Kick-off memo: pressure relief device for oil-filled transformers

Transformer builders and utilities need a resealing relief valve for the top of the tank. An internal fault must not burst the tank, and hot oil must not spray over staff. The device must lead the oil to one side through a pipe, show that it has operated and send an alarm.

**Targets**
- Opens at 69 ± 7 kPa and reseals at half that pressure or more.
- Passes 12,000 SCFM of air (340 m³/min) at 103 kPa, with its outlet fitted.
- The outlet takes an 8 in pipe coupling (200.9 mm outside diameter, less than the 219.1 mm of standard 8 in pipe). It can be aimed in any direction on site without disturbing the valve.
- Nothing reaches further than 360 mm from the valve's axis, or higher than 370 mm above the tank flange, even while it operates.
- Mass 14 kg at most, since one fitter lifts it.
- A visible flag rises at least 40 mm and stays up until it is pushed down by hand, with 40 N at most.
- A changeover alarm contact for 10 A at 250 V AC, IP54, with an M20 cable entry. It holds until the flag is reset.
- Trapped gas can be bled off after the tank is filled.
- Outdoors, -40 to 80 °C, in contact with mineral oil.

**Tank interface, fixed by the trade**
Six 1/2 in bolts on a 235 mm circle, with 12.7 mm of grip; opening 171.5 mm; gasket groove in our face 203.2 x 177.8 mm, 3.1 mm deep.

**Business**
We plan 3,000 a year at a works cost of 450 euros or less. We have machining, presses, laser cutting, welding, painting and an assembly and test shop. Our regular suppliers cover forgings, sand, investment and die castings, extrusions, plastic and rubber mouldings, springs, plating and switchgear components.

## Design

**What the pressures and forces ask**

The valve has to balance 69 kPa and then get out of the way. With a sealing circle of 180 mm, just outside the 171.5 mm opening, the pressure acts on 0.0254 m² and lifts with 1,756 N. I allow 110 N for gasket squeeze, weight and drag, which leaves about 1,645 N for the springs.

The throat narrows to 168.9 mm at the seat, an area of 22,400 mm². A lift of 45 mm opens 2π x 90 x 43.8 = 24,800 mm² above the relaxed gasket, so the gap at the seat is not the narrowest place.

A rupture disc would be simpler, but it cannot reseal. A plain spring-loaded disc reseals but opens only as far as the rising pressure pushes it. I want it to snap open.

**Making the disc snap open**

The gasket has two seals. A bead at 90 mm radius carries the closed valve. A thin lip outside it touches a skirt on the disc, 116 mm in radius. When the bead cracks open, the lip still holds, and pressure spreads over (116/90)² = 1.66 times the area. The disc is thrown up.

The same area governs closing: 1,645 N over 0.0423 m² is 39 kPa, or 56% of the setting. A 2.5 mm hole in the disc vents the chamber between the seals.

The disc is pressed from 2 mm stainless steel. Six studs guide its rim with 0.65 mm of clearance, less than the lip's 1 mm of interference.

**Two springs in the height of one**

The springs must also catch the disc. Two nested springs of about 20 and 18 N/mm are compressed by 39.5 and 47.5 mm, which gives the 1,645 N. Over a throw of 64 mm they absorb 1,645 x 0.064 + ½ x 38,000 x 0.064² = 183 J. The outer spring is then 69.5 mm long, just above its closed length of 68.8 mm.

A single 38 N/mm spring with the outer one's coil diameter and 3.5 active coils needs about 14.7 mm wire. It would close after about 53 mm. With two active coils it would fit, but at full throw its shear stress would be about 760 MPa, against 410 and 550 MPa in the nested pair, before curvature is counted.

The pressure tolerance of ±7 kPa equals 178 N, or 4.7 mm of spring length. Studs of fixed length can hold that, so there is no adjuster. The springs are paired by load.

**An outlet that turns under a loaded valve**

Turning the whole device on its six bolts gives only 60° steps. The shield round the valve must therefore turn by itself. If it carried the springs between base and cover, friction at each end would resist with about 1,645 N x 0.3 x 0.142 m = 70 N·m. So the six studs carry the spring load, and the shield stands free on a turned track with 0.6 mm under the cover.

With the springs at full throw (4.1 kN) and 103 kPa under the whole cover (7.0 kN), each stud takes 1.85 kN. In its 6.2 mm thread relief that is 61 MPa before preload. Preload governs there, so the studs' tightening torque must still be worked out against the yield strength of stainless steel 303.

An M6 screw with a jam nut pinches the drum against the track. A moulded nitrile cup seal closes each end; one mould serves both, which helps the cost.

**A flat duct that becomes round**

A 200.9 mm pipe joined straight to the drum does not fit between the two seals, which leave 157 mm. The cover would have to rise 44 mm, taking the thrown flag from 336 to 380 mm, over the limit. Instead, a duct 124 mm high and 289 mm wide leaves the drum and tapers to the round spigot.

It is pressed in 1.5 mm stainless steel as two identical halves. One press tool makes both, which saves the cost of a second. Drum and spigot are rolled and seam welded. The spigot's corner sweeps a radius of √(307.3² + 100.5²) = 323 mm.

**The base**

Iron would be 2.7 times as heavy, so the base is aluminium A356. The 12.7 mm lugs are thick for a pressure die and would trap porosity, so it is gravity die cast, with side slides. Seat, track and gasket groove are turned afterwards. The lugs have open slots, 15.9 mm wide, for the 1/2 in bolts.

A sloping passage leads from under the disc to a bleed screw in the neck. A boss lifts its mouth to 1.5 mm below the disc's sealing face, level with the clamp ring. If it opened at the gasket's seat, 8.5 mm below that face, a cushion of gas would stay, up to 14.5 mm deep under the disc's raised centre. A flat plate of 1.5 mm stainless steel, welded on all round, closes that hollow from below. Notches drain the shield's track, and a 3 mm hole drains the tray, so that water does not freeze round the disc.

**A flag that also holds the alarm**

A 12.7 mm aluminium pin stands loose on the disc. The disc throws it up, and a squeezed rubber ring in its guide keeps it there. A 60 mm rubber sleeve meets the guide after 45 mm and gives when the disc flies further.

An electronic sensor would need a supply and a latch. Here the pin itself is the latch: a cone on it drives a sprung plunger 2.75 mm sideways into the switch box, and its full diameter holds the plunger there. A shoulder stops the plunger at 2.9 mm. The box slides on its screws until its front plate meets the guide's foot, which sets the stroke.

**Processes and bought parts**

At 3,000 a year, the switch box, lid and gasket clamp ring justify pressure dies in A380. Cover, disc and spring seats are pressed from laser-cut blanks, and the disc's plate is laser cut. Pin, guide, studs, plunger and bush are turned from bar. Rubber profiles are moulded and flat gaskets die cut. I buy the V3 switch, terminal strip, gland, O-rings, clips and screws as catalogue items, again for cost.

**Order of assembly**

1. Weld the shield, and the plate to the disc, and passivate both.
2. Fit bleed screw, lower shield seal, valve gasket, clamp ring and studs to the base.
3. Lay in disc, seats and springs, and lower the shield over them.
4. Glue the upper shield seal into the cover, press the cover down in a guarded fixture and tighten its six screws.
5. Add the rating plate and the indicator, built aside.
6. Slide the prepared switch box against the guide and screw it down.
7. Close the lid, fit the lock screw and tank gasket, and test. Then twist the hexagons off the cover screws.

**Check against the brief**

- Opening at 69 ± 7 kPa: 69 kPa by calculation, with the 110 N assumed; to be tested on each unit.
- Resealing at half or more: 56% by calculation; to be tested.
- Flow of 12,000 SCFM: missed by estimate. I expect about 9,500 through the shield. The lifted disc's rim hangs in front of the drum's window, and much of the flow must squeeze through the 17.5 mm gap between disc and drum. A flow test must settle it. The drum must grow wider, and base rim, cover and duct with it; trial shields must show by how much, within the 37 mm of radius still free.
- Outlet 200.9 mm, aimed through 360°: met. The lock's grip is to be tested.
- No hot oil over staff: not shown. The tray's 3 mm drain lies inside the drum and lets a jet down onto the tank while the valve blows. It needs a baffle, and the shield a spray test.
- Radius 360 mm: met as drawn, 323 mm; to be checked again with the wider drum.
- Height 370 mm: met, 287 mm at rest and 336 mm with the flag fully thrown.
- Mass 14 kg: missed, about 15.9 kg by estimate. The two steel springs alone weigh nearly 4 kg. Shield and cover, about 5.8 kg together, must become aluminium. At equal thickness that saves 3.8 kg, steel being 2.9 times as heavy; thicker sheet and the wider drum take some of it back, so the thicknesses that pressure and springs ask for, and then the total, must be worked out.
- Flag 40 mm: met at full lift, 45 mm. Holding and the 40 N reset force are to be tested.
- Contact 10 A at 250 V AC: met by the switch's rating. M20 entry: met. IP54: to be tested.
- Bleeding: met in part. A film of gas 1.5 mm deep, about 15 cm³, stays under the disc's sealing face; the buyer must say whether it may.
- Outdoors, -40 to 80 °C: to be tested, above all the nitrile seals when cold and the painted springs for rust. Nitrile suits mineral oil, but common grades reach only about -30 °C, so a low-temperature grade must be specified.
- Tank interface: met, with six slots on 235 mm, 12.7 mm of grip, opening 171.5 mm and groove 203.2 x 177.8 x 3.1 mm.
- Cost of 450 euros: not costed, which must be done before release. The shared duct tool, the shared seal mould and the catalogue switch serve it.

Two other hazards remain. Beyond 64 mm of throw there is no stop but the closing outer spring. That 183 J will catch the disc is not shown: the throw must be measured under a sudden pressure rise, and if the spring closes, the disc needs a stop of its own. The cover screws hold back 1.6 kN, so the valve may be opened only under a press. They are therefore shear-off screws, whose hexagons are twisted off after the test and leave smooth round heads, so that nobody can undo them on site.

I have yet to put the wider drum, the aluminium parts and the drain's baffle into the model that follows. All three hold up its release.

design.py (build123d, millimetres) builds the pieces and their assembly, and ends with product, the parts list, where each made piece names the folder of its shop programs. Its other words: bodies: what moves as one, the first standing still; joins: how the copies of a body hold; joints: a tree, each at 0 in the pose drawn; after: joints that move first; holds_by: the pair that keeps a setting, or hand, or load; stops: copies that meet at the end of a range; followers: pushed along until they touch; springs: their two ends; cables: drawn only; order: each copy with the way it comes from, and how far; show: about six seconds of the product at work; stands: false if it is held, hung or bolted down; mounted: what a wall, door or bench holds; comes_out: pulls right out; along: threaded on before the wire is fixed; pushed: stays until it is moved on; bends: pressed aside as the other moves; part_of: the larger machine; yearly: how many are made in a year; spec: the ratings, loads, sizes and flows of such a product; tools: tool points with their payload; harnesses: wires and cables with their ends, holds and runs, cut to length. Part 1 of 2:

FILE: design.py
"""Pressure relief device for oil-filled transformers: opens at 69 kPa, with a directed outlet, an indicator pin and an alarm switch."""
from math import cos, radians, sin, tan

from build123d import *


UP = (Align.CENTER, Align.CENTER, Align.MIN)
DOWN = (Align.CENTER, Align.CENTER, Align.MAX)
DRAFT, WALL_DRAFT = 2, 1  # die castings: bosses and ribs, long walls

# Base. Tank flange of the trade: six 1/2 in bolts on 235, opening 171.5, gasket groove 203.2 x 177.8 x 3.1
BORE_R, BOLT_R, SLOT_W, BOLT_SEAT_R = 171.5 / 2, 235 / 2, 15.9, 102
GROOVE_RI, GROOVE_RO, GROOVE_DEPTH = 177.8 / 2, 203.2 / 2, 3.1
FLANGE_R, LUG_R, LUG_W, LUG_T, LUG_BLEND = 125, 135, 42, 12.7, 8
RELIEF_R, RELIEF_DEPTH = 106, 4  # the underside between the lugs
NECK_R, NECK_TOP = 97, 43.5
RIM_RO, RIM_BOTTOM, RIM_TOP, TRAY_Z = 154, 46.5, 58, 50.8
REGISTER_RI, REGISTER_TOP, REGISTER_LEAD, NOTCH_W = 136, 66, 1.8, 8  # the ring that the shield turns on; notches drain its track into the tray
STUD_Z, STUD_BOSS_D = 62, 18
SEAT_Z, SEAT_R, CHANNEL_RI, CHANNEL_RO, COLLAR_H = 75, 113, 96.5, 108, 6  # the gasket is clamped on two lands, inside and outside its screws
BLEED_X, BLEED_Z, BLEED_W, BLEED_DEPTH = 102, 32, 14, 13
PASSAGE_X, PASSAGE_D, PASSAGE_L, PASSAGE_TILT = 81.5, 4.5, 44, 10
MOUTH_D, MOUTH_TOP = 10.6, 82  # the passage opens 1.5 under the disc's sealing face, level with the clamp ring
LOCK_X, LOCK_Z, LOCK_L, LOCK_W, LOCK_TOP = 159, 61.5, 25, 28, 69.5  # the screw, at 3 N m, pinches the drum on the register, where a stud's boss backs it
LOCK_RIB, LOCK_RIB_Z, SOCKET_WAY_D = (48, 13), 35, 24  # the rib arches over the way of the bleed screw's socket
WEEP_AT, WEEP_D = (-90, 90), 3  # drains the tray, so that no ice holds the disc
TANK_GASKET = (194, 177, 4)  # outside, inside, thickness: stretched onto the groove's inner wall and squeezed 22%, it fills 84% of it

# Valve. 69 kPa inside the bead balances the springs' 1.64 kN and 0.11 kN of bead squeeze, weight and drag
SEAL_R, BEAD_W, BEAD_PLAY, WEB_T, LIP_ROOT, LIP_TIP = 90, 5, 0.3, 3, 1.6, 0.8
BEAD_SQUEEZE, WEB_SQUEEZE, LIP_SQUEEZE = 1.2, 0.5, 1
RING_T, RING_R, RING_SCREW_R, RING_SCREWS, RING_PAD_D, RING_TAP = 4.5, 112, 104, 12, 9, 12
DISC_Z, DISC_T, DISC_R, SKIRT_R, SKIRT_H, FLARE, FLARE_ANGLE = 83.5, 2, 124, 116, 13, 8, 30
DOME_R, DOME_TOP_R, DOME_H, VENT_D = 42, 14, 9, 2.5
DISC_PLATE_R, DISC_PLATE_T = 48, 1.5  # closes the hollow under the dome, where gas would stay
SEAT_T, SEAT_RI, SEAT_RO, SEAT_H, SEAT_DRAIN_D = 1.5, 60.5, 87, 10, 12  # shallow rings under the outer spring and round the inner, notched to drain
OUTER_SPRING = dict(wire=12.5, outer=165, active_coils=3.5, free_length=173)  # 20 N/mm
INNER_SPRING = dict(wire=10, outer=118, active_coils=4.5, free_length=190)  # 18 N/mm
LIFT, THROW = 45, 64  # the lift opens the area of the throat; a disc that is thrown further runs out in the springs, which take 183 J before they close
STUD_R, STUD_D, STUD_THREAD, STUD_TAP, STUD_FLATS = 131, 12.7, 14, 18, 11

# Cover
COVER_Z, COVER_R, COVER_T, COVER_H, COVER_BEND = 226, 151.4, 4, 12, 4.5
STEP_RI, STEP_RO, STEP_H = 63, 68, 3  # the raised centre
LABEL_D, LABEL_T = 74, 0.5
MARK_RADII, MARK_ANGLE, MARK_D, MARK_DEPTH = (119, 137.5), -16, 2.5, 0.2  # two drill-point dimples

# Shield. The spigot takes an 8 in pipe coupling
AIM = -75
SHEET, DRUM_R = 1.5, 143
DRUM_PLAY, DRUM_FLOAT = 0.5, 0.6  # the drum stands on the base and ends just under the cover, so that pipe and jet bear on metal
CUP_HEEL, CUP_REACH = 3.2, 1.3  # a cup seal round each end: its heel centres the drum, and its lip reaches further than the drum can shift
OUTLET_Z, OUTLET_D, OUTLET_X = 140.2, 200.9, 307.3
DUCT_H, DUCT_CORNER, TAPER_FROM, TAPER_TO, CREASE = 124, 5, 157, 234, 3
WINDOW_ANGLE = 70  # to each side of the outlet
ROOT_GAP = 0.2  # the duct is pressed in halves and their weld ground flush

# Indicator
FOOT_D, FOOT_T, GUIDE_D, GUIDE_H, GUIDE_BORE, GUIDE_SCREW_R = 42, 5.5, 19, 38, 12.8, 15.5
FLAT_Y, FLAT_FROM, GUIDE_RELIEF_D = 5, 7, 14  # the flat opens the bore to the plunger, and lets rain out of its wide upper part
FRICTION_Z, FRICTION_GROOVE = 4.5, (16.2, 2.7)  # the friction ring keeps the close bore under it dry
PILOT_D, PILOT_L = 21, 12  # wider than the retainer: guide and pin come out with the cover on
PIN_D, PIN_TOP, PIN_HEAD, PIN_NECK = 12.7, 272, 1.5, 7
PIN_PLAY, PIN_RING = 0.2, (12.5, 2)
PIN_BUFFER = (18.5, 12.5, 60)  # a rubber sleeve: it catches the thrown pin, gives to the disc's throw, and brings the pin back to the lift
WAIST_D, CAM_L, CLIP_GROOVE = 6.7, 12, (10, 1.25)  # groove for DIN 6799 10

# Switch box, about the middle of its underside
BOX_L, BOX_W, BOX_H, LID_H, BOX_CORNER, BOX_Z = 125, 80, 42, 15, 5, 230
BOX_WALL, LID_WALL, FLOOR = 4, 5, 3
LID_SCREW_INSET, LID_POCKET = 5.5, (7, 5)
LID_WASHER = (6, 3.2, 0.4)  # its teeth bite through the coat and earth the lid
CORNER_BOSS, CORNER_CORE, CORD_INSET, CORD_GROOVE, CORD = 12.5, (4.5, 35.5), 2.5, (2.6, 2), (1.6, 2.5)
NIB_PITCH = (60, 30)  # eight nibs hold the gasket in its drafted groove
PLATE_W, PLATE_H, PLATE_T, PLATE_SCREWS, PLUNGER_Z, PLATE_PAD = 58, 39, 1.5, (39, 28), 21.5, 0.5
PORT_D, PORT_RECESS, BOX_TAP, PLATE_TAP = 22, (28, 1.5), 8.2, 6.3
GLAND_X, GLAND_Z, GLAND_PAD, GLAND_PAD_W, GLAND_WASHER = 27, 23, 2, 30, (26, 20.2, 1.5)
FEET, BOX_FOOT_D = [(-27, -28, 1), (27, -28, 1), (0, 28, 4)], 13  # x, y, height: a three-point seat, two on the raised centre
BOX_SET, FOOT_SLOT_W = 0.6, 4.3  # the box slides on its screws until the plate meets the guide's foot, which sets the plunger's stroke
FOOT_RECESS_D, RECESS_DEPTH = 10.6, 1.15  # O-ring 7 x 1.5
STRIP_AT, STRIP_Z, EARTH_AT, EARTH_Z = (-14, 16), 24, (-40, -21), 13

# Plunger and its bush, along their axis from the nose
BUSH_AF, BUSH_NOSE, BUSH_HEX, BUSH_L, BUSH_D, BUSH_BORE, BUSH_DEPTH, BUSH_HOLE = 14, 4, 4, 21, 10, 6, 19, 3.2
BUSH_STEP_D, BUSH_PILOT, BUSH_MOUTH = 11.5, 0.8, 6.8  # the step seats on the plate and limits the seal's squeeze
RED_SEAL, RED_SQUEEZE = (20, 11.2, 1.5), 0.3
PLUNGER_Y, PLUNGER_D, PLUNGER_BODY, PLUNGER_L, STEM_D, STEM_GROOVE = 3.6, 5.95, 17.4, 35.4, 3, (2.3, 0.65)  # groove for DIN 6799 2.3
STOP_D, STROKE = 3.9, 2.9  # the pin pushes 2.75; a shoulder stops the plunger in its bush before the lever bottoms at 2.95
PLUNGER_GROOVE, PLUNGER_GROOVE_AT = (4.3, 1.4), 13  # O-ring 4 x 1
RETURN_SPRING = dict(wire=0.7, outer=5.6, active_coils=5, free_length=12)  # 8 to 18 N

# Bought units: V3 lever switch, terminal strip, gland M20 x 1.5 and its cable
V3, V3_HOLES, V3_HINGE, V3_TILT, V3_SWING = (27.8, 15.9, 10.3), [(-11.1, 5.15), (11.1, -5.15)], (-11.5, 8.2, 5.15), 6.89, 6.8
V3_BUTTON, V3_TOUCH = (6.3, 10.85, 5.15), (13, 12.1)  # where the lever presses, and where the plunger meets it
V3_COMMON, V3_CLOSED, V3_OPEN = (-9, -11.45, 5.15), (17.4, 4.5, 5.15), (17.4, -1.5, 5.15)  # tabs 4.8 x 0.5
SPACER = (6, 3.2, 3)  # keeps the live tabs 5 mm from the earthed bosses
POLE_PITCH, STRIP_W, STRIP_H, STRIP_BLOCK, STRIP_WIRE_Z = 8, 16.5, 13, 6.4, 3.4
CABLE_D = 8

# Sizes that follow
THROAT_R = BORE_R - SEAT_Z * tan(radians(WALL_DRAFT))
REGISTER_R, COLLAR_R = DRUM_R - SHEET - DRUM_PLAY, SEAL_R - BEAD_W / 2 - BEAD_PLAY
COVER_UNDER = COVER_Z - COVER_T
RIM_RI, CUP_H = COVER_R - COVER_T, RIM_TOP - TRAY_Z  # base and cover have the same pocket for their seals
DRUM_H = COVER_UNDER - DRUM_FLOAT - TRAY_Z
WINDOW_H = DUCT_H - 2 * SHEET
SPIGOT_L = OUTLET_X - TAPER_TO - CREASE
STUD_L = COVER_UNDER - STUD_Z
RING_Z = SEAT_Z + WEB_T - WEB_SQUEEZE
SPRING_Z = DISC_Z + DISC_T + SEAT_T
INNER_SPRING_Z = SPRING_Z - SEAT_T - STEP_H
GUIDE_Z = COVER_Z + STEP_H + LABEL_T
PIN_Z = DISC_Z + DISC_T - STEP_H + DOME_H + PIN_PLAY
PIN_L = PIN_TOP - PIN_Z
CLIP_TOP = GUIDE_Z - PILOT_L - LIFT - PIN_BUFFER[2] - PIN_Z
WAIST_FROM = BOX_Z + PLUNGER_Z - 3 - PIN_Z
PAD_Y, GLAND_Y = -BOX_W / 2 - PLATE_PAD, BOX_W / 2 + GLAND_PAD
PLATE_Y = FOOT_D / 2
BOX_Y = PLATE_Y + PLATE_T - PAD_Y
BUSH_Y = PLATE_Y - RED_SEAL[2] + RED_SQUEEZE - BUSH_HEX - BUSH_NOSE
STEM_CLIP = BUSH_Y + BUSH_L - PLUNGER_Y
SWITCH_AT = (V3_TOUCH[0], PLUNGER_Y + PLUNGER_L + V3_TOUCH[1] - BOX_Y, PLUNGER_Z - V3[2] / 2)
SWITCH_BOSS_Z = SWITCH_AT[2] - SPACER[2]
OUTER_SPRING["fitted_length"] = COVER_UNDER - SEAT_T - SPRING_Z
INNER_SPRING["fitted_length"] = COVER_UNDER + STEP_H - INNER_SPRING_Z
RETURN_SPRING["fitted_length"] = BUSH_Y + BUSH_DEPTH - PLUNGER_Y - PLUNGER_BODY
STOP_AT = BUSH_Y + BUSH_DEPTH - STROKE - PLUNGER_Y


def circle_of(radius, count, start=0):
    return [(radius * cos(radians(start + 360 * k / count)), radius * sin(radians(start + 360 * k / count))) for k in range(count)]


def corners_of(length, width):
    return [(a * length / 2, b * width / 2) for a, b in ((1, 1), (-1, 1), (-1, -1), (1, -1))]


def lean(height, angle=DRAFT):
    return height * tan(radians(angle))


STUD_PATTERN, RING_PATTERN = (STUD_R, 6), (RING_SCREW_R, RING_SCREWS, 180 / RING_SCREWS)
STUDS, RING_HOLES, GUIDE_HOLES = circle_of(*STUD_PATTERN), circle_of(*RING_PATTERN), circle_of(GUIDE_SCREW_R, 3, 30)
LID_HOLES, PLATE_HOLES = corners_of(BOX_L - 2 * LID_SCREW_INSET, BOX_W - 2 * LID_SCREW_INSET), corners_of(*PLATE_SCREWS)
SWITCH_HOLES = [(SWITCH_AT[0] - x, SWITCH_AT[1] - y) for x, y in V3_HOLES]
STRIP_HOLES = [(STRIP_AT[0], STRIP_AT[1] + side * POLE_PITCH) for side in (-1, 1)]
BOX_HOLES = [(x, BOX_Y + y) for x, y, _ in FEET]
MARKS = [circle_of(r, 1, MARK_ANGLE)[0] for r in MARK_RADII]

# Pressings: the middle line of the sheet (r, z), its thickness and its bend radius
COVER_FORM = ([(0, STEP_H), (STEP_RI, STEP_H), (STEP_RO, 0), (COVER_R - COVER_T / 2, 0), (COVER_R - COVER_T / 2, COVER_T / 2 - COVER_H)], COVER_T, COVER_BEND + COVER_T / 2)
DISC_FORM = ([(0, DOME_H - STEP_H), (DOME_TOP_R, DOME_H - STEP_H), (DOME_R, -STEP_H), (STEP_RI, -STEP_H), (STEP_RO, 0), (SKIRT_R + DISC_T / 2, 0),
              (SKIRT_R + DISC_T / 2, -DISC_T / 2 - SKIRT_H), (SKIRT_R + DISC_T / 2 + FLARE, -DISC_T / 2 - SKIRT_H - lean(FLARE, FLARE_ANGLE))], DISC_T, 5)
SEAT_FORM = ([(0, STEP_H), (STEP_RI - 1, STEP_H), (STEP_RO - 1, 0), (SEAT_RO, 0), (SEAT_RO, -SEAT_H)], SEAT_T, 3.75)

# Turned pieces: (r, z)
PIN_PROFILE = [(0, 0), (PIN_D / 2 - 1, 0), (PIN_D / 2, 2), (PIN_D / 2, WAIST_FROM - CAM_L), (WAIST_D / 2, WAIST_FROM), (WAIST_D / 2, PIN_L - PIN_HEAD - PIN_NECK),
               (PIN_D / 2, PIN_L - PIN_HEAD), (PIN_D / 2, PIN_L - 0.5), (PIN_D / 2 - 0.5, PIN_L), (0, PIN_L)]
TRACK = [(RIM_RI, TRAY_Z), (RIM_RI, REGISTER_TOP + 2), (SEAT_R + 5, REGISTER_TOP + 2), (SEAT_R + 5, STUD_Z), (REGISTER_RI + 2, STUD_Z), (REGISTER_RI + 2, REGISTER_TOP),
         (REGISTER_R - REGISTER_LEAD, REGISTER_TOP), (REGISTER_R, REGISTER_TOP - REGISTER_LEAD), (REGISTER_R, TRAY_Z)]  # out of the base: seal pocket, stud seats and register


def turned(*profile):
    with BuildPart() as body:
        with BuildSketch(Plane.XZ):
            Polygon(*profile, align=None)
        revolve(axis=Axis.Z)
    return body.part


def ring(outside, inside, height):
    with BuildPart() as body:
        with BuildSketch():
            Circle(outside / 2)
            Circle(inside / 2, mode=Mode.SUBTRACT)
        extrude(amount=height)
    return body.part


def pressing(line, thickness, radius):
    with BuildPart() as body:
        with BuildSketch(Plane.XZ):
            with BuildLine():
                FilletPolyline(*line, radius=radius)
            trace(line_width=thickness)
        revolve(axis=Axis.Z)
    return body.part


def boss(diameter, top, bottom):
    """A cast boss with draft, this wide at its free end."""
    return turned((0, bottom), (diameter / 2 + lean(abs(top - bottom)), bottom), (diameter / 2, top), (0, top))


def under_bolt_seats(stock):
    """All that lies under the top of the flange, which slopes for the slides until it is turned."""
    return turned((0, -30), (2 * LUG_R, -30), (2 * LUG_R, LUG_T - 2.5 * stock), (BOLT_SEAT_R - 2, LUG_T + 2.2 * stock), (0, LUG_T + 2.2 * stock))


def base_casting(stock=0):
    """The base without its holes and the shield's track, with stock on the faces that are turned."""
    collar, deep = COLLAR_R + stock, lean(SEAT_Z - TRAY_Z)
    seat, top = SEAT_Z + stock, SEAT_Z + COLLAR_H
    with BuildPart() as base:
        with BuildSketch(Plane.XY.offset(-stock)) as flange:
            Circle(FLANGE_R)
            with PolarLocations(0, 3, 30):
                Rectangle(3 * LUG_R, LUG_W)
            Circle(LUG_R, mode=Mode.INTERSECT)
            fillet([v for v in flange.vertices() if Vector(v).length < FLANGE_R + 1 and abs(v.Y) > 1], LUG_BLEND)
            with PolarLocations(LUG_R, 6, 30):
                SlotCenterToCenter(2 * (LUG_R - BOLT_R), SLOT_W, mode=Mode.SUBTRACT)
        extrude(amount=LUG_T + 5)
        draft(base.faces().filter_by(Plane.XY, reverse=True), Plane.XY.offset(LUG_T), -DRAFT)
        add(under_bolt_seats(stock), mode=Mode.INTERSECT)
        with BuildPart(mode=Mode.SUBTRACT):
            add(turned((RELIEF_R - 2, -2), (LUG_R, -2), (LUG_R, RELIEF_DEPTH), (RELIEF_R + RELIEF_DEPTH, RELIEF_DEPTH)))
            for angle in (30, 90, 150):
                with BuildSketch(Plane.XY.offset(RELIEF_DEPTH)):
                    Rectangle(3 * LUG_R, LUG_W + 3 * LUG_BLEND, rotation=angle)
                extrude(amount=-2 * RELIEF_DEPTH, taper=45, mode=Mode.SUBTRACT)
        with BuildSketch(Plane.XZ) as section:  # neck, tray, rim, register and seat
            Polygon((BORE_R - 3, LUG_T - 1), (BOLT_SEAT_R + 1, LUG_T - 1), (NECK_R, LUG_T + BOLT_SEAT_R - NECK_R), (NECK_R, NECK_TOP), (RIM_RO, RIM_BOTTOM),
                    (RIM_RO - lean(RIM_TOP - RIM_BOTTOM), RIM_TOP), (RIM_RI - 1, RIM_TOP), (RIM_RI - 1.5, TRAY_Z + 2.5), (REGISTER_R + 1.5, TRAY_Z + 2.5),
                    (REGISTER_R + 1, REGISTER_TOP + 1), (REGISTER_RI, REGISTER_TOP + 1), (REGISTER_RI - 0.6, TRAY_Z), (SEAT_R + deep, TRAY_Z), (SEAT_R, seat),
                    (CHANNEL_RO, seat), (CHANNEL_RO - deep, TRAY_Z), (CHANNEL_RI + deep, TRAY_Z), (CHANNEL_RI, seat), (collar + stock / 2, seat), (collar, top),
                    (BORE_R - 3, top), align=None)
            fillet([v for v in section.vertices() if abs(v.X - NECK_R) < 0.01], 4)
            fillet([v for v in section.vertices() if abs(v.Y - TRAY_Z) < 0.01 and v.X < REGISTER_RI or abs(v.Y - RIM_TOP) < 0.01], 1.5)
        revolve(axis=Axis.Z)
        with BuildSketch(Plane.XY.offset(TRAY_Z)), PolarLocations(REGISTER_RI + 2, 3, 90):  # drain notches
            Rectangle(10, NOTCH_W)
        extrude(amount=REGISTER_TOP + 2 - TRAY_Z, taper=-DRAFT, mode=Mode.SUBTRACT)
        with BuildSketch(Plane.XY.offset(STUD_Z + 1)), PolarLocations(*STUD_PATTERN):  # bosses of the studs, tied to the register
            Circle(STUD_BOSS_D / 2)
            Rectangle(7, STUD_BOSS_D, align=(Align.MIN, Align.CENTER))
        extrude(amount=TRAY_Z - 2 - STUD_Z, taper=-DRAFT)
        with BuildSketch(Plane.XY.offset(seat)), PolarLocations((CHANNEL_RI + CHANNEL_RO) / 2, *RING_PATTERN[1:]):  # ribs for the ring's screws
            Rectangle(CHANNEL_RO - CHANNEL_RI + 2, RING_PAD_D + 1)
        extrude(amount=TRAY_Z - 2 - SEAT_Z, taper=-DRAFT)
        with BuildSketch(Plane.XY.offset(RIM_BOTTOM)):  # boss of the lock screw
            with Locations(((LOCK_X + RIM_RI) / 2 + 1.2, 0)):
                RectangleRounded(LOCK_X + 1 - RIM_RI, LOCK_W, 2)
        extrude(amount=LOCK_TOP - RIM_BOTTOM, taper=DRAFT)
        with BuildSketch(Plane.YZ.offset(LOCK_X - 1)):  # rib that bears its thrust
            with Locations((0, LOCK_RIB_Z)):
                Rectangle(*LOCK_RIB, align=(Align.CENTER, Align.MIN))
            with Locations((0, BLEED_Z)):
                Circle(SOCKET_WAY_D / 2, mode=Mode.SUBTRACT)
        extrude(amount=NECK_R - 5 - LOCK_X, taper=-WALL_DRAFT)
        with BuildSketch(Plane.YZ.offset(BLEED_X + stock)):  # boss of the bleed screw
            with Locations((0, BLEED_Z)):
                Circle(BLEED_W / 2)
        extrude(amount=BORE_R - BLEED_X, taper=-DRAFT)
        add(turned((0, -2), (BORE_R + lean(2, WALL_DRAFT), -2), (THROAT_R, SEAT_Z), (THROAT_R + 0.6, top), (0, top)), mode=Mode.SUBTRACT)
        for z, wall in ((SEAT_Z, 3.5), (BLEED_Z - 4, 2.8)):  # rib round the bleed passage
            with BuildSketch(Plane.XY.offset(z)), Locations((PASSAGE_X + lean(SEAT_Z - z, PASSAGE_TILT), 0)):
                Circle(PASSAGE_D / 2 + wall)
        loft()
        with Locations((PASSAGE_X, 0, SEAT_Z)):  # boss of the passage's mouth
            add(boss(MOUTH_D, MOUTH_TOP - SEAT_Z, 0))
    return base.part


def make_base():
    with BuildPart() as base:
        add(base_casting())
        add(ring(2 * GROOVE_RO, 2 * GROOVE_RI, GROOVE_DEPTH), mode=Mode.SUBTRACT)
        with BuildSketch(Plane.XZ) as track:
            Polygon(*TRACK, align=None)
            fillet(track.vertices().sort_by_distance(TRACK[0])[0], COVER_BEND)
        revolve(axis=Axis.Z, mode=Mode.SUBTRACT)
        with Locations([(x, y, STUD_Z) for x, y in STUDS]):
            Cylinder(4, STUD_Z + 1 - NECK_TOP, align=DOWN, mode=Mode.SUBTRACT)  # M8
        with Locations([(x, y, SEAT_Z) for x, y in RING_HOLES]):
            Cylinder(2.5, RING_TAP, align=DOWN, mode=Mode.SUBTRACT)  # M5
            Cylinder(2.1, RING_TAP + 2, align=DOWN, mode=Mode.SUBTRACT)
        with Locations(WEEP_AT):
            Hole(WEEP_D / 2)
        split(bisect_by=Plane.YZ.offset(LOCK_X), keep=Keep.BOTTOM)  # seat of the lock nut
        with Locations(Plane((RIM_RI - 2, 0, LOCK_Z), z_dir=(1, 0, 0))):
            Cylinder(3, LOCK_X - RIM_RI + 2, align=UP, mode=Mode.SUBTRACT)  # M6
        with Locations(Plane((BLEED_X, 0, BLEED_Z), z_dir=(1, 0, 0))):
            Cylinder(3, BLEED_DEPTH - 2, align=DOWN, mode=Mode.SUBTRACT)  # M6
            Cylinder(2.5, BLEED_DEPTH, align=DOWN, mode=Mode.SUBTRACT)
        with Locations(Location((PASSAGE_X, 0, SEAT_Z), (0, -PASSAGE_TILT, 0))):
            Cylinder(PASSAGE_D / 2, 2 * PASSAGE_L, mode=Mode.SUBTRACT)
    return base.part


def make_tank_gasket():
    return ring(*TANK_GASKET)


def make_valve_gasket():
    """One moulding: the bead seals under the disc; the flat lip is bent down by its skirt, and holds on after the bead has opened."""
    inside, outside, top = SEAL_R - BEAD_W / 2, SEAL_R + BEAD_W / 2, DISC_Z + BEAD_SQUEEZE - SEAT_Z
    with BuildPart() as gasket:
        with BuildSketch(Plane.XZ) as section:
            Polygon((inside, 0), (SEAT_R, 0), (SEAT_R, WEB_T - LIP_ROOT), (SKIRT_R + LIP_SQUEEZE, WEB_T - LIP_TIP), (SKIRT_R + LIP_SQUEEZE, WEB_T),
                    (outside, WEB_T), (outside, top), (inside, top), align=None)
            fillet(section.vertices().group_by(Axis.Y)[-1], 2)
        revolve(axis=Axis.Z)
        with Locations(RING_HOLES):
            Hole(RING_PAD_D / 2 + 0.5)
    return gasket.part


def clamp_ring_casting():
    inside = SEAL_R + BEAD_W / 2 + BEAD_PLAY
    with BuildPart() as clamp:
        add(turned((inside, 0), (RING_R, 0), (RING_R, RING_T - 2), (RING_R - 1, RING_T), (inside + 1, RING_T)))
        with Locations(RING_HOLES):  # the pads seat on the base and limit the squeeze
            add(boss(RING_PAD_D, SEAT_Z - RING_Z, 0))
    return clamp.part


def make_clamp_ring():
    with BuildPart() as clamp:
        add(clamp_ring_casting())
        with Locations([(x, y, RING_T) for x, y in RING_HOLES]):
            CounterSinkHole(2.75, 5.6, counter_sink_angle=90)  # ISO 10642 M5
    return clamp.part


def make_valve_disc():
    with BuildPart() as disc:
        add(pressing(*DISC_FORM))
        Cylinder(DISC_R, DISC_R, mode=Mode.INTERSECT)  # trimmed to run between the studs
        with Locations((RING_SCREW_R, 0)):  # vents the chamber between bead and lip
            Hole(VENT_D / 2)
    return disc.part


def make_disc_plate():
    with BuildPart() as plate:
        Cylinder(DISC_PLATE_R, DISC_PLATE_T, align=DOWN)
    return plate.part


def make_spring_seat():
    with BuildPart() as seat:
        add(pressing(*SEAT_FORM))
        Hole(SEAT_RI)
        with PolarLocations(SEAT_RO, 3):
            Hole(SEAT_DRAIN_D / 2)
    return seat.part


def make_spring(sizes):
    return ring(sizes["outer"], sizes["outer"] - 2 * sizes["wire"], sizes["fitted_length"])


def make_stud():
    r = STUD_D / 2
    with BuildPart() as stud:
        add(turned((0, -STUD_THREAD), (3, -STUD_THREAD), (4, 1 - STUD_THREAD), (4, -2.5), (3.1, -2.5), (3.1, 0), (r, 0), (r, STUD_L - 0.4), (r - 0.4, STUD_L), (0, STUD_L)))  # M8
        with Locations((0, 0, STUD_L)):
            Hole(4, STUD_TAP)  # M8
            Hole(3.4, STUD_TAP + 3)
        with BuildSketch(Plane.YZ), Locations((0, STUD_L - 2 * STUD_TAP)), GridLocations(STUD_FLATS + 10, 0, 2, 1):  # spanner flats
            SlotCenterToCenter(10, 10, rotation=90)
        extrude(amount=r, both=True, mode=Mode.SUBTRACT)
    return stud.part


def make_cover():
    with BuildPart() as cover:
        add(pressing(*COVER_FORM))
        Hole(PILOT_D / 2 + 0.15)
        with Locations(STUDS):
            Hole(4.4)
        with Locations(GUIDE_HOLES):
            Hole(1.5)  # M3
        with Locations(BOX_HOLES):
            Hole(2)  # M4
        with Locations([(x, y, COVER_T / 2) for x, y in MARKS]):
            add(turned((0, -MARK_DEPTH - 0.3 * MARK_D), (MARK_D / 2, -MARK_DEPTH), (MARK_D / 2, 0), (0, 0)), mode=Mode.SUBTRACT)
    return cover.part


def make_rating_plate():
    with BuildPart() as label:
        add(ring(LABEL_D, PILOT_D + 0.5, LABEL_T))
        with Locations(GUIDE_HOLES):
            Hole(1.7)
    return label.part


def make_drum():
    with BuildPart() as drum:
        add(ring(2 * DRUM_R, 2 * (DRUM_R - SHEET), DRUM_H), rotation=(0, 0, 180))
        with BuildSketch(Plane.XZ.rotated((0, 0, -WINDOW_ANGLE))):
            with Locations((DRUM_R, OUTLET_Z - TRAY_Z)):
                Rectangle(4 * SHEET, WINDOW_H)
        revolve(axis=Axis.Z, revolution_arc=2 * WINDOW_ANGLE, mode=Mode.SUBTRACT)
    return drum.part


def duct_form(inset, run_out=0):
    """The room within the duct's skin, or inset from it: a rectangle that laps over the drum and tapers to the round outlet."""
    box = Vector(2 * (DRUM_R + SHEET + 0.1), DUCT_H, DUCT_CORNER)
    round_end = Vector(OUTLET_D, OUTLET_D, OUTLET_D / 2 - 0.1)
    blend = CREASE / (TAPER_TO - TAPER_FROM)
    rows = [(-run_out, 0, 1), (TAPER_FROM - CREASE, 0, 1), (TAPER_FROM, blend / 4, 1.04), (TAPER_FROM + CREASE, blend, 1.17),  # x, share of the taper, slant of the sheet
            (TAPER_TO - CREASE, 1 - blend, 1.17), (TAPER_TO, 1 - blend / 4, 1.04), (TAPER_TO + CREASE, 1, 1)]
    sections = []
    for x, share, slant in rows:
        with BuildSketch(Plane.YZ.offset(x)) as section:
            RectangleRounded(*(box + (round_end - box) * share - Vector(2, 2, 1) * inset * slant))
        sections.append(section.sketch.face())
    with BuildPart() as form:
        for first, last in ((0, 1), (1, 3), (3, 4), (4, 6)):
            loft(sections[first:last + 1])
        if run_out:
            extrude(sections[-1], run_out)
    return form.part


def make_duct_half():
    with BuildPart() as duct:
        add(duct_form(0))
        add(duct_form(SHEET), mode=Mode.SUBTRACT)
        split(bisect_by=Plane.XY.offset(ROOT_GAP / 2))
        Cylinder(DRUM_R, 2 * DUCT_H, rotation=(0, 0, 180), mode=Mode.SUBTRACT)
    return duct.part


def make_spigot():
    return ring(OUTLET_D, OUTLET_D - 2 * SHEET, SPIGOT_L)


def make_shield_seal():
    """A cup seal on its back: its outside fits the corner of cover or base, and pressure in the drum shuts its lip."""
    heel, tip = DRUM_R + DRUM_PLAY, DRUM_R - CUP_REACH
    with BuildPart() as seal:
        with BuildSketch(Plane.XZ) as section:
            Rectangle(RIM_RI, CUP_H, align=Align.MIN)
            fillet(section.vertices().sort_by_distance((RIM_RI, CUP_H))[0], COVER_BEND)
            Polygon((0, 0), (heel + 1, 0), (heel, 1), (heel, CUP_HEEL), (tip, CUP_H - 1.7), (tip + 0.6, CUP_H - 1.3), (heel + 1.3, CUP_HEEL + 0.4),
                    (heel + 2, CUP_HEEL + 0.4), (heel + 2.2, CUP_H), (0, CUP_H), align=None, mode=Mode.SUBTRACT)
        revolve(axis=Axis.Z)
    return seal.part


def make_pin_guide():
    r, pilot = GUIDE_D / 2, PILOT_D / 2
    with BuildPart() as guide:
        with BuildSketch(Plane.XZ) as section:
            Polygon((0, -PILOT_L), (pilot, -PILOT_L), (pilot, 0), (FOOT_D / 2, 0), (FOOT_D / 2, FOOT_T), (r, FOOT_T), (r, GUIDE_H), (0, GUIDE_H), align=None)
            fillet(section.vertices().sort_by_distance((r, FOOT_T))[0], 1.5)
            chamfer([section.vertices().sort_by_distance(p)[0] for p in ((pilot, -PILOT_L), (FOOT_D / 2, FOOT_T), (r, GUIDE_H))], 0.5)
        revolve(axis=Axis.Z)
        with Locations((0, 0, GUIDE_H)):
            CounterBoreHole(GUIDE_BORE / 2, GUIDE_RELIEF_D / 2, GUIDE_H - FLAT_FROM)
        with Locations((0, 0, FRICTION_Z)):
            Cylinder(FRICTION_GROOVE[0] / 2, FRICTION_GROOVE[1], mode=Mode.SUBTRACT)  # O-ring 12.5 x 2
        with Locations([(x, y, FOOT_T) for x, y in GUIDE_HOLES]):
            CounterBoreHole(1.7, 3.5, 3)
        with Locations((0, FLAT_Y + r, FLAT_FROM)):
            Box(GUIDE_D, GUIDE_D, GUIDE_H, align=UP, mode=Mode.SUBTRACT)
    return guide.part


def make_indicator_pin():
    with BuildPart() as pin:
        add(turned(*PIN_PROFILE))
        with Locations((0, 0, CLIP_TOP - CLIP_GROOVE[1])):
            add(ring(2 * PIN_D, *CLIP_GROOVE), mode=Mode.SUBTRACT)
    return pin.part


def make_pin_buffer():
    return ring(*PIN_BUFFER)


def box_room(inset):
    """The outline at the seam, inset from the outside, which passes inside the four lid screws."""
    with BuildSketch() as room:
        Rectangle(BOX_L - 2 * inset, BOX_W - 2 * inset)
        side = 2 * (CORNER_BOSS + inset - BOX_WALL)
        with GridLocations(BOX_L, BOX_W, 2, 2):
            RectangleRounded(side, side, inset + 1.5, mode=Mode.SUBTRACT)
        fillet([v for v in room.vertices() if max(abs(v.X) - BOX_L / 2, abs(v.Y) - BOX_W / 2) > -inset - 0.01], 6.5 - inset)
    return room.sketch


def box_shell(height, wall):
    """Box or lid, open upward, with the seam at this height."""
    seam = Plane.XY.offset(height)
    with BuildPart() as shell:
        with BuildSketch(seam):
            RectangleRounded(BOX_L, BOX_W, BOX_CORNER)
        extrude(amount=-height)
        draft(shell.faces().filter_by(Plane.XY, reverse=True), seam, -WALL_DRAFT)
        fillet(shell.edges().group_by(Axis.Z)[0], 1)
        with BuildPart(mode=Mode.SUBTRACT) as room:
            with BuildSketch(seam):
                add(box_room(wall))
            extrude(amount=FLOOR - height)
            draft(room.faces().filter_by(Plane.XY, reverse=True), seam, -1.5)
            fillet(room.edges().group_by(Axis.Z)[0], 1)
    return shell.part


def cord(width, height, taper=0):
    with BuildPart() as body:
        with BuildSketch():
            add(box_room(CORD_INSET - width / 2))
            add(box_room(CORD_INSET + width / 2), mode=Mode.SUBTRACT)
        extrude(amount=height)
        if taper:
            draft(body.faces().filter_by(Plane.XY, reverse=True), Plane.XY, taper)
    return body.part


def box_casting(stock=0):
    """The box without its holes; as cast, its two pads and the earth boss have stock."""
    with BuildPart() as box:
        add(box_shell(BOX_H, BOX_WALL))
        for x, y, width, side in ((0, PAD_Y, PLATE_W, -1), (GLAND_X, GLAND_Y, GLAND_PAD_W, 1)):
            for z, narrower, extra in ((PLUNGER_Z - PLATE_H / 2, 1.4, stock / 2), (BOX_H, 0, 1.6 * stock)):
                with BuildSketch(Plane.XY.offset(z)), Locations((x, side * (BOX_W / 2 - 2))):
                    Rectangle(width - narrower, abs(y) + extra + 2 - BOX_W / 2, align=(Align.CENTER, Align.MIN if side > 0 else Align.MAX))
            loft()
        with Locations(LID_HOLES):  # the corners are cored from below
            add(boss(*CORNER_CORE, 0), mode=Mode.SUBTRACT)
        for x, y, height in FEET:
            with Locations((x, y)):
                add(boss(BOX_FOOT_D, -height, 0))
                add(boss(FOOT_RECESS_D, RECESS_DEPTH - height, -height), mode=Mode.SUBTRACT)
        ribs = [(x, BOX_WALL + 1.5 - BOX_W / 2) for x, _ in PLATE_HOLES[:2]]  # they keep the plate's screw holes blind
        for places, diameter, top in ((SWITCH_HOLES, 7, SWITCH_BOSS_Z), (STRIP_HOLES, 6, STRIP_Z), ([EARTH_AT], 8, EARTH_Z + stock), (ribs, 5.5, BOX_H - 3)):
            with Locations(places):
                add(boss(diameter, top, FLOOR))
    return box.part


def foot_slots():
    with BuildPart() as slots:
        for x, y, height in FEET:
            with BuildSketch(Plane.XY.offset(RECESS_DEPTH - height)), Locations((x, y)):
                SlotOverall(4 + 2 * BOX_SET, FOOT_SLOT_W, rotation=90)  # M4
            extrude(amount=height + FLOOR, taper=-2 * DRAFT)
    return slots.part


def make_switch_box():
    with BuildPart() as box:
        add(box_casting())
        for places, top, thread, core in ((LID_HOLES, BOX_H, 3, 2.5), (SWITCH_HOLES, SWITCH_BOSS_Z, 3, 2.5), (STRIP_HOLES, STRIP_Z, 2.5, 2.05), ([EARTH_AT], EARTH_Z, 4, 3.3)):
            with Locations([(x, y, top) for x, y in places]):
                Hole(thread / 2, BOX_TAP)
                Hole(core / 2, BOX_TAP + 1.5)
        add(foot_slots(), mode=Mode.SUBTRACT)
        with Locations(Plane.XZ.offset(-PAD_Y) * Pos(0, PLUNGER_Z)):
            CounterBoreHole(PORT_D / 2, PORT_RECESS[0] / 2, PORT_RECESS[1], 7)  # O-ring 24 x 2
            with Locations(PLATE_HOLES):
                Hole(1.5, PLATE_TAP)  # M3
                Hole(1.25, PLATE_TAP + 1)
        with Locations(Plane((GLAND_X, GLAND_Y, GLAND_Z), z_dir=(0, 1, 0))):
            Hole(10, 9)  # gland thread M20 x 1.5
    return box.part


def make_box_lid():
    with BuildPart() as lid:
        with Locations(Location((0, 0, LID_H), (180, 0, 0))):
            add(box_shell(LID_H, LID_WALL))
        add(cord(*CORD_GROOVE, 4), mode=Mode.SUBTRACT)
        r, floor = LID_POCKET[0] / 2, LID_H - LID_POCKET[1]
        with Locations(LID_HOLES):  # cored, with draft
            add(turned((0, 0), (1.7, 0), (2.1, floor), (r - 0.3, floor), (r, LID_H), (0, LID_H)), mode=Mode.SUBTRACT)
    return lid.part


def make_lid_gasket():
    with BuildPart() as gasket:
        add(cord(*CORD))
        with Locations(corners_of(NIB_PITCH[0], BOX_W - 2 * CORD_INSET) + corners_of(BOX_L - 2 * CORD_INSET, NIB_PITCH[1])):
            Cylinder(CORD_GROOVE[0] / 2, CORD[1], align=UP)
    return gasket.part


def make_actuator_plate():
    with BuildPart() as plate:
        with BuildSketch():
            RectangleRounded(PLATE_W, PLATE_H, 1)
        extrude(amount=PLATE_T)
        Hole(BUSH_D / 2 + 0.1)
        with Locations(PLATE_HOLES):
            Hole(1.7)
    return plate.part


def make_plunger_bush():
    r, step, shoulder, seat = BUSH_D / 2, BUSH_STEP_D / 2, BUSH_NOSE + BUSH_HEX, PLATE_Y - BUSH_Y
    relief = seat + BUSH_PILOT
    with BuildPart() as bush:
        add(turned((0, lean(BUSH_MOUTH / 2, 60)), (BUSH_MOUTH / 2, 0), (r - 0.7, 0), (r, 0.7), (r, shoulder), (step, shoulder), (step, seat), (r, seat), (r, relief),
                   (r - 0.7, relief), (r - 0.7, relief + 1.5), (r, relief + 1.5), (r, BUSH_L - 0.7), (r - 0.7, BUSH_L), (0, BUSH_L)))  # M10 x 1
        with BuildSketch(Plane.XY.offset(BUSH_NOSE)):
            RegularPolygon(BUSH_AF / 2, 6, major_radius=False)
        extrude(amount=BUSH_HEX)
        Cylinder(BUSH_BORE / 2, BUSH_DEPTH, align=UP, mode=Mode.SUBTRACT)
        Hole(BUSH_HOLE / 2)
    return bush.part


def make_bush_seal():
    return ring(*RED_SEAL)


def make_plunger():
    with BuildPart() as plunger:
        with BuildSketch(Plane.XZ):
            with BuildLine():
                r, stem = PLUNGER_D / 2, STEM_D / 2
                RadiusArc((0, 0), (r, r), -r)
                Polyline((r, r), (r, PLUNGER_BODY), (STOP_D / 2, PLUNGER_BODY), (STOP_D / 2, STOP_AT), (stem, STOP_AT), (stem, PLUNGER_L - stem))
                RadiusArc((stem, PLUNGER_L - stem), (0, PLUNGER_L), -stem)
                Line((0, PLUNGER_L), (0, 0))
            make_face()
        revolve(axis=Axis.Z)
        with Locations((0, 0, STEM_CLIP)):
            add(ring(PLUNGER_D, *STEM_GROOVE), mode=Mode.SUBTRACT)
        with Locations((0, 0, PLUNGER_GROOVE_AT)):
            add(ring(BUSH_D, *PLUNGER_GROOVE), mode=Mode.SUBTRACT)
    return plunger.part


# Bought parts
def hexagon(across, height, bore=0):
    with BuildPart() as body:
        with BuildSketch():
            RegularPolygon(across / 2, 6, major_radius=False)
        extrude(amount=height)
        if bore:
            Hole(bore / 2)
    return body.part


def make_screw(d, length):
    """ISO 7045 pan head with a cross recess; the M8 is a shear-off screw, whose hexagon has been twisted off."""
    head, high = {2.5: (5, 2.1), 3: (5.6, 2.4), 4: (8, 3.1), 8: (13, 6)}[d]
    with BuildPart() as screw:
        Cylinder(head / 2, high, align=UP)
        fillet(screw.edges().group_by(Axis.Z)[-1], 5 if d == 8 else min(high / 2, 1.8))
        Cylinder(d / 2, length, align=DOWN)
        with Locations((0, 0, high)):
            for size in [] if d == 8 else [(d, d / 4, high), (d / 4, d, high)]:
                Box(*size, mode=Mode.SUBTRACT)
    return screw.part


def make_hexagon_screw(length):
    with BuildPart() as screw:
        add(hexagon(10, 4))
        Cylinder(3, length, align=DOWN)
    return screw.part


def make_ring_screw():
    with BuildPart() as screw:
        add(turned((0, -16), (2.5, -16), (2.5, -3.1), (5.6, 0), (0, 0)))
        add(hexagon(3, 2), rotation=(180, 0, 0), mode=Mode.SUBTRACT)
    return screw.part


def make_lock_washer(outside, inside, thickness):
    with BuildPart() as washer:
        add(ring(outside, inside, thickness))
        with Locations(Location((outside / 2, 0, thickness / 2), (30, 0, 0))):
            Box(outside / 2, 0.4, 4 * thickness, mode=Mode.SUBTRACT)
    return washer.part


def make_e_clip(groove, outside, thickness):
    with BuildPart() as clip:
        add(ring(outside, groove, thickness))
        with Locations((outside / 2, 0)):
            Box(outside, 0.85 * groove, 3 * thickness, mode=Mode.SUBTRACT)
    return clip.part


def make_o_ring(bore, section):
    with BuildPart() as o_ring:
        Torus((bore + section) / 2, section / 2)
    return o_ring.part


def make_bleed_seal_lip():
    return turned((3.35, 0.3), (3.55, -0.15), (3.75, -0.15), (4.12, 0), (4.12, 1), (3.75, 1.15), (3.55, 1.15), (3.35, 0.7))


def make_switch():
    with BuildPart() as switch:
        Box(*V3, align=UP)
        fillet(switch.edges().filter_by(Axis.Z), 1)
        with Locations(V3_HINGE):
            with Locations((0, 0, -3.95), (0, 0, 3.95)):
                Box(3, 2, 2.4)
            Cylinder(0.8, V3[2] - 2, mode=Mode.SUBTRACT)
        with Locations(V3_HOLES):
            Hole(1.55)
        with Locations(Location((V3_BUTTON[0], V3[1] / 2, V3[2] / 2), (90, 0, 0))):
            Cylinder(2, 12, mode=Mode.SUBTRACT)
        with Locations(V3_COMMON):
            Box(0.5, 9, 4.8)
        with Locations(V3_CLOSED, V3_OPEN):
            Box(9, 0.5, 4.8)
    return switch.part


def make_switch_lever():
    with BuildPart() as lever:
        with Locations(Location(V3_HINGE, (0, 0, V3_TILT))):
            Cylinder(0.7, V3[2] - 2.2)
            with Locations((13, 0.65)):
                Box(26, 0.5, 4.4)
        with Locations(Location(V3_BUTTON, (90, 0, 0))):
            Cylinder(1.5, 4, align=UP)
    return lever.part


def make_terminal_strip():
    with BuildPart() as strip:
        Box(3 * POLE_PITCH, 5, 2.5, align=UP)
        with GridLocations(POLE_PITCH, 0, 4, 1):
            Box(POLE_PITCH - 1, STRIP_W, STRIP_BLOCK, align=UP)
            with GridLocations(0, 8.4, 1, 2):
                Cylinder(3.05, STRIP_H, align=UP)
                with Locations((0, 0, STRIP_H)):
                    Hole(2.25, 1.5)
            with Locations(Location((0, 0, STRIP_WIRE_Z), (90, 0, 0))):
                Hole(1.4)
        with GridLocations(POLE_PITCH, 0, 3, 1):
            Hole(1.35)
    return strip.part


def make_gland():
    with BuildPart() as gland:
        add(turned((6.9, -7), (10, -7), (10, 15), (11.5, 15), (11.5, 18), (7.7, 24), (7.2, 24), (7.2, 19), (8.45, 19), (8.45, 6), (6.9, 6)))
        add(hexagon(24, 5.8, 20))
        with Locations((0, 0, 6.8)):
            add(hexagon(24, 8.5, 20))
    return gland.part


IN_BOX = Pos(0, BOX_Y, BOX_Z)
SHIELD = Rot(0, 0, AIM)
SWITCH = IN_BOX * Location(SWITCH_AT, (0, 0, 180))
STRIP = IN_BOX * Location((*STRIP_AT, STRIP_Z), (0, 0, 90))
ENTRY = IN_BOX * Location((GLAND_X, GLAND_Y, GLAND_Z), (-90, 0, 0))
GLAND = ENTRY * Pos(0, 0, GLAND_WASHER[2])
BLEED = Location((BLEED_X, 0, BLEED_Z), (0, 90, 0))


def on_plunger(y):
    """A place on the plunger's axis, with z pointing into the box."""
    return Location((0, y, BOX_Z + PLUNGER_Z), (-90, 0, 0))


def point(place, at=(0, 0, 0)):
    return list((place * Pos(*at)).position)

if __name__ == "__main__":
    stud, seat, duct_half, ring_screw, cover_washer = make_stud(), make_spring_seat(), make_duct_half(), make_ring_screw(), make_lock_washer(14.8, 8.1, 2)
    cover_screw, short_m3, lid_screw, box_screw, strip_screw = make_screw(8, 20), make_screw(3, 6), make_screw(3, 16), make_screw(4, 10), make_screw(2.5, 12)
    shield_seal, foot_seal, box_washer = make_shield_seal(), make_o_ring(7, 1.5), ring(9, 4.3, 0.8)
    lid_washer, spacer, switch_screw = ring(*LID_WASHER), ring(*SPACER), make_screw(3, 20)
    assembly = Compound(children=[
        Pos() * make_base(),  # Base-1
        Pos() * make_tank_gasket(),  # Tank gasket-1
        Pos(0, 0, SEAT_Z) * make_valve_gasket(),  # Valve gasket-1
        Pos(0, 0, RING_Z) * make_clamp_ring(),  # Clamp ring-1
        *[Pos(x, y, RING_Z + RING_T) * ring_screw for x, y in RING_HOLES],  # Ring screw
        BLEED * ring(11, 8.25, 1),  # Bleed seal ring-1
        BLEED * make_bleed_seal_lip(),  # Bleed seal lip-1
        BLEED * Pos(0, 0, 1) * make_hexagon_screw(10),  # Bleed screw-1
        *[Pos(x, y, STUD_Z) * stud for x, y in STUDS],  # Stud
        Pos(0, 0, DISC_Z + DISC_T / 2) * make_valve_disc(),  # Valve disc-1
        Pos(0, 0, DISC_Z - STEP_H) * make_disc_plate(),  # Disc plate-1
        Location((0, 0, SPRING_Z - SEAT_T / 2), (180, 0, 0)) * seat,  # Spring seat-1
        Pos(0, 0, COVER_UNDER - SEAT_T / 2) * seat,  # Spring seat-2
        Pos(0, 0, SPRING_Z) * make_spring(OUTER_SPRING),  # Outer spring-1
        Pos(0, 0, INNER_SPRING_Z) * make_spring(INNER_SPRING),  # Inner spring-1
        *[place * shield_seal for place in (Location((0, 0, RIM_TOP), (180, 0, 0)), Pos(0, 0, COVER_UNDER - CUP_H))],  # Shield seal
        SHIELD * Pos(0, 0, TRAY_Z) * make_drum(),  # Drum-1
        *[SHIELD * Location((0, 0, OUTLET_Z), (turn, 0, 0)) * duct_half for turn in (0, 180)],  # Duct half
        SHIELD * Location((OUTLET_X - SPIGOT_L, 0, OUTLET_Z), (0, 90, 0)) * make_spigot(),  # Spigot-1
        Location((DRUM_R + LOCK_L, 0, LOCK_Z), (0, 90, 0)) * make_hexagon_screw(LOCK_L),  # Lock screw-1
        Location((LOCK_X, 0, LOCK_Z), (0, 90, 0)) * hexagon(10, 3, 6),  # Lock nut-1
        Pos(0, 0, COVER_Z - COVER_T / 2) * make_cover(),  # Cover-1
        *[Pos(x, y, COVER_Z) * cover_washer for x, y in STUDS],  # Cover washer
        *[Pos(x, y, COVER_Z + 2) * cover_screw for x, y in STUDS],  # Cover screw
        Pos(0, 0, COVER_Z + STEP_H) * make_rating_plate(),  # Rating plate-1
        Pos(0, 0, GUIDE_Z) * make_pin_guide(),  # Pin guide-1
        *[Pos(x, y, GUIDE_Z + FOOT_T - 3) * short_m3 for x, y in GUIDE_HOLES],  # Guide screw
        Pos(0, 0, GUIDE_Z + FRICTION_Z) * make_o_ring(*PIN_RING),  # Friction ring-1
        Pos(0, 0, PIN_Z) * make_indicator_pin(),  # Indicator pin-1
        Pos(0, 0, PIN_Z + CLIP_TOP) * make_pin_buffer(),  # Pin buffer-1
        Pos(0, 0, PIN_Z + CLIP_TOP - 1.2) * make_e_clip(10, 20, 1.2),  # Pin retainer-1
        IN_BOX * make_switch_box(),  # Switch box-1
        *[IN_BOX * Pos(x, y, RECESS_DEPTH / 2 - height) * foot_seal for x, y, height in FEET],  # Foot seal
        *[Pos(x, y, BOX_Z + FLOOR) * box_washer for x, y in BOX_HOLES],  # Box washer
        *[Pos(x, y, BOX_Z + FLOOR + 0.8) * box_screw for x, y in BOX_HOLES[:2]],  # Box screw
        Pos(*BOX_HOLES[2], BOX_Z + FLOOR + 0.8) * make_screw(4, 12),  # Rear box screw-1
        IN_BOX * Pos(0, 0, BOX_H) * make_box_lid(),  # Box lid-1
        IN_BOX * Pos(0, 0, BOX_H + CORD_GROOVE[1] - CORD[1]) * make_lid_gasket(),  # Lid gasket-1
        *[IN_BOX * Pos(x, y, BOX_H + LID_H - LID_POCKET[1]) * lid_washer for x, y in LID_HOLES],  # Lid washer
        *[IN_BOX * Pos(x, y, BOX_H + LID_H - LID_POCKET[1] + LID_WASHER[2]) * lid_screw for x, y in LID_HOLES],  # Lid screw
        on_plunger(PLATE_Y) * make_actuator_plate(),  # Actuator plate-1
        on_plunger(PLATE_Y + PLATE_T + PORT_RECESS[1] / 2) * make_o_ring(24, 2),  # Plate seal-1
        *[on_plunger(PLATE_Y) * Location((x, y, 0), (180, 0, 0)) * short_m3 for x, y in PLATE_HOLES],  # Plate screw
        on_plunger(BUSH_Y) * make_plunger_bush(),  # Plunger bush-1
        on_plunger(PLATE_Y - RED_SEAL[2]) * make_bush_seal(),  # Bush seal-1
        on_plunger(PLATE_Y + PLATE_T) * hexagon(16, 5, 10),  # Bush nut-1
        on_plunger(PLUNGER_Y) * make_plunger(),  # Plunger-1
        on_plunger(PLUNGER_Y + PLUNGER_GROOVE_AT + PLUNGER_GROOVE[1] / 2) * make_o_ring(4, 1),  # Plunger seal-1
        on_plunger(PLUNGER_Y + PLUNGER_BODY) * make_spring(RETURN_SPRING),  # Return spring-1
        on_plunger(PLUNGER_Y + STEM_CLIP) * make_e_clip(STEM_GROOVE[0], 6, 0.6),  # Plunger clip-1
        SWITCH * make_switch(),  # Alarm switch-1
        SWITCH * make_switch_lever(),  # Switch lever-1
        *[SWITCH * Pos(x, y, -SPACER[2]) * spacer for x, y in V3_HOLES],  # Switch spacer
        *[SWITCH * Pos(x, y, V3[2]) * switch_screw for x, y in V3_HOLES],  # Switch screw
        STRIP * make_terminal_strip(),  # Terminal strip-1
        *[IN_BOX * Pos(x, y, STRIP_Z + STRIP_BLOCK) * strip_screw for x, y in STRIP_HOLES],  # Strip screw
        IN_BOX * Pos(*EARTH_AT, EARTH_Z) * make_lock_washer(7.6, 4.1, 0.9),  # Earth washer-1
        IN_BOX * Pos(*EARTH_AT, EARTH_Z + 0.9) * make_screw(4, 8),  # Earth screw-1
        ENTRY * ring(*GLAND_WASHER),  # Gland washer-1
        GLAND * make_gland(),  # Cable gland-1
        GLAND * Pos(0, 0, 6) * ring(16.9, CABLE_D, 13),  # Gland seal-1
    ])


def copies(name, count):
    return [f"{name}-{k + 1}" for k in range(count)]


def made(name, material, finish, **more):
    return {name: {"folder": name.lower().replace(" ", "_"), "material": material, "finish": finish, **more}}


def threads(male, d, pitch, top, length, places=((0, 0),)):
    return [{"male": male, "d": d, "pitch": pitch, "from": [x, y, top], "to": [x, y, top - length]} for x, y in places]


def stainless(name, standard):
    return {name: {"bought": standard, "material": "stainless steel 304", "finish": "stainless steel"}}


def put(names, way=(0, 0, 1), travel=40):
    return {"put": [names] if isinstance(names, str) else names, "from": way, "travel": travel}


def pole(k, side):
    """The mouth of a pole of the terminal strip: side 1 faces the switch's wires, -1 the gland."""
    return {"on": "Terminal strip-1", "by": "ferrule", "at": point(STRIP, ((k - 1.5) * POLE_PITCH, side * STRIP_W / 2, STRIP_WIRE_Z)), "out": [-side, 0, 0]}


def lead(net, colour, end, way, k, amps=10):
    return {"name": f"{net} lead", "after": "Earth screw-1", "ends": {"a": end, "b": pole(k, 1)}, "runs": [["a", *way, "b"]], "wires": [[net, "a.1", "b.1", f"AWG16 PTFE {colour}", amps]]}


def tab(at, out):
    return {"on": "Alarm switch-1", "by": "spade 4.8", "at": point(SWITCH, at), "out": out}


CORES = {"PE": ("green-yellow", 0), "NO": ("red", 10), "NC": ("black", 10), "COM": ("white", 10)}  # colour and amps, in the order of the poles
GREY, SATIN = "#b4b8be paint", "stainless steel"
BELOW, FRONT, BACK, RIGHT, LEFT = (0, 0, -1), (0, -1, 0), (0, 1, 0), (1, 0, 0), (-1, 0, 0)

product = {
    "name": "Transformer pressure relief device with directed outlet",
    "yearly": 3000,
    "part_of": "oil-filled transformer",
    "stands": False,
    "mounted": ["Base-1", "Tank gasket-1"],  # the tank's flange and its six bolts hold both
    "pieces": {
        **made("Base", "aluminium A356", GREY, threads=threads(False, 8, 1.25, STUD_Z, STUD_Z - RIM_BOTTOM, STUDS)),
        **made("Tank gasket", "rubber NBR", "black rubber"),
        **made("Valve gasket", "rubber NBR", "black rubber"),
        **made("Clamp ring", "aluminium A380", "aluminium"),
        **made("Stud", "stainless steel 303", SATIN, threads=threads(True, 8, 1.25, 0, STUD_THREAD)),
        **made("Valve disc", "stainless steel 304", SATIN),
        **made("Disc plate", "stainless steel 304", SATIN),
        **made("Spring seat", "aluminium 5052-H32", "aluminium"),
        **made("Outer spring", "spring steel", "black paint"),
        **made("Inner spring", "spring steel", "black paint"),  # wound left-handed
        **made("Drum", "stainless steel 304", SATIN),
        **made("Duct half", "stainless steel 304", SATIN),
        **made("Spigot", "stainless steel 304", SATIN),
        **made("Shield seal", "rubber NBR", "black rubber"),
        **made("Cover", "stainless steel 304", SATIN),
        **made("Rating plate", "aluminium 5052-H32", "black anodised"),
        **made("Pin guide", "aluminium 6061-T6", "#c8c8cc paint"),
        **made("Indicator pin", "aluminium 6061-T6", "#e8b020 anodised"),
        **made("Pin buffer", "rubber NBR", "black rubber"),
        **made("Switch box", "aluminium A380", GREY),
        **made("Box lid", "aluminium A380", GREY),
        **made("Lid gasket", "silicone", "grey rubber"),
        **made("Actuator plate", "stainless steel 304", "polished stainless steel"),
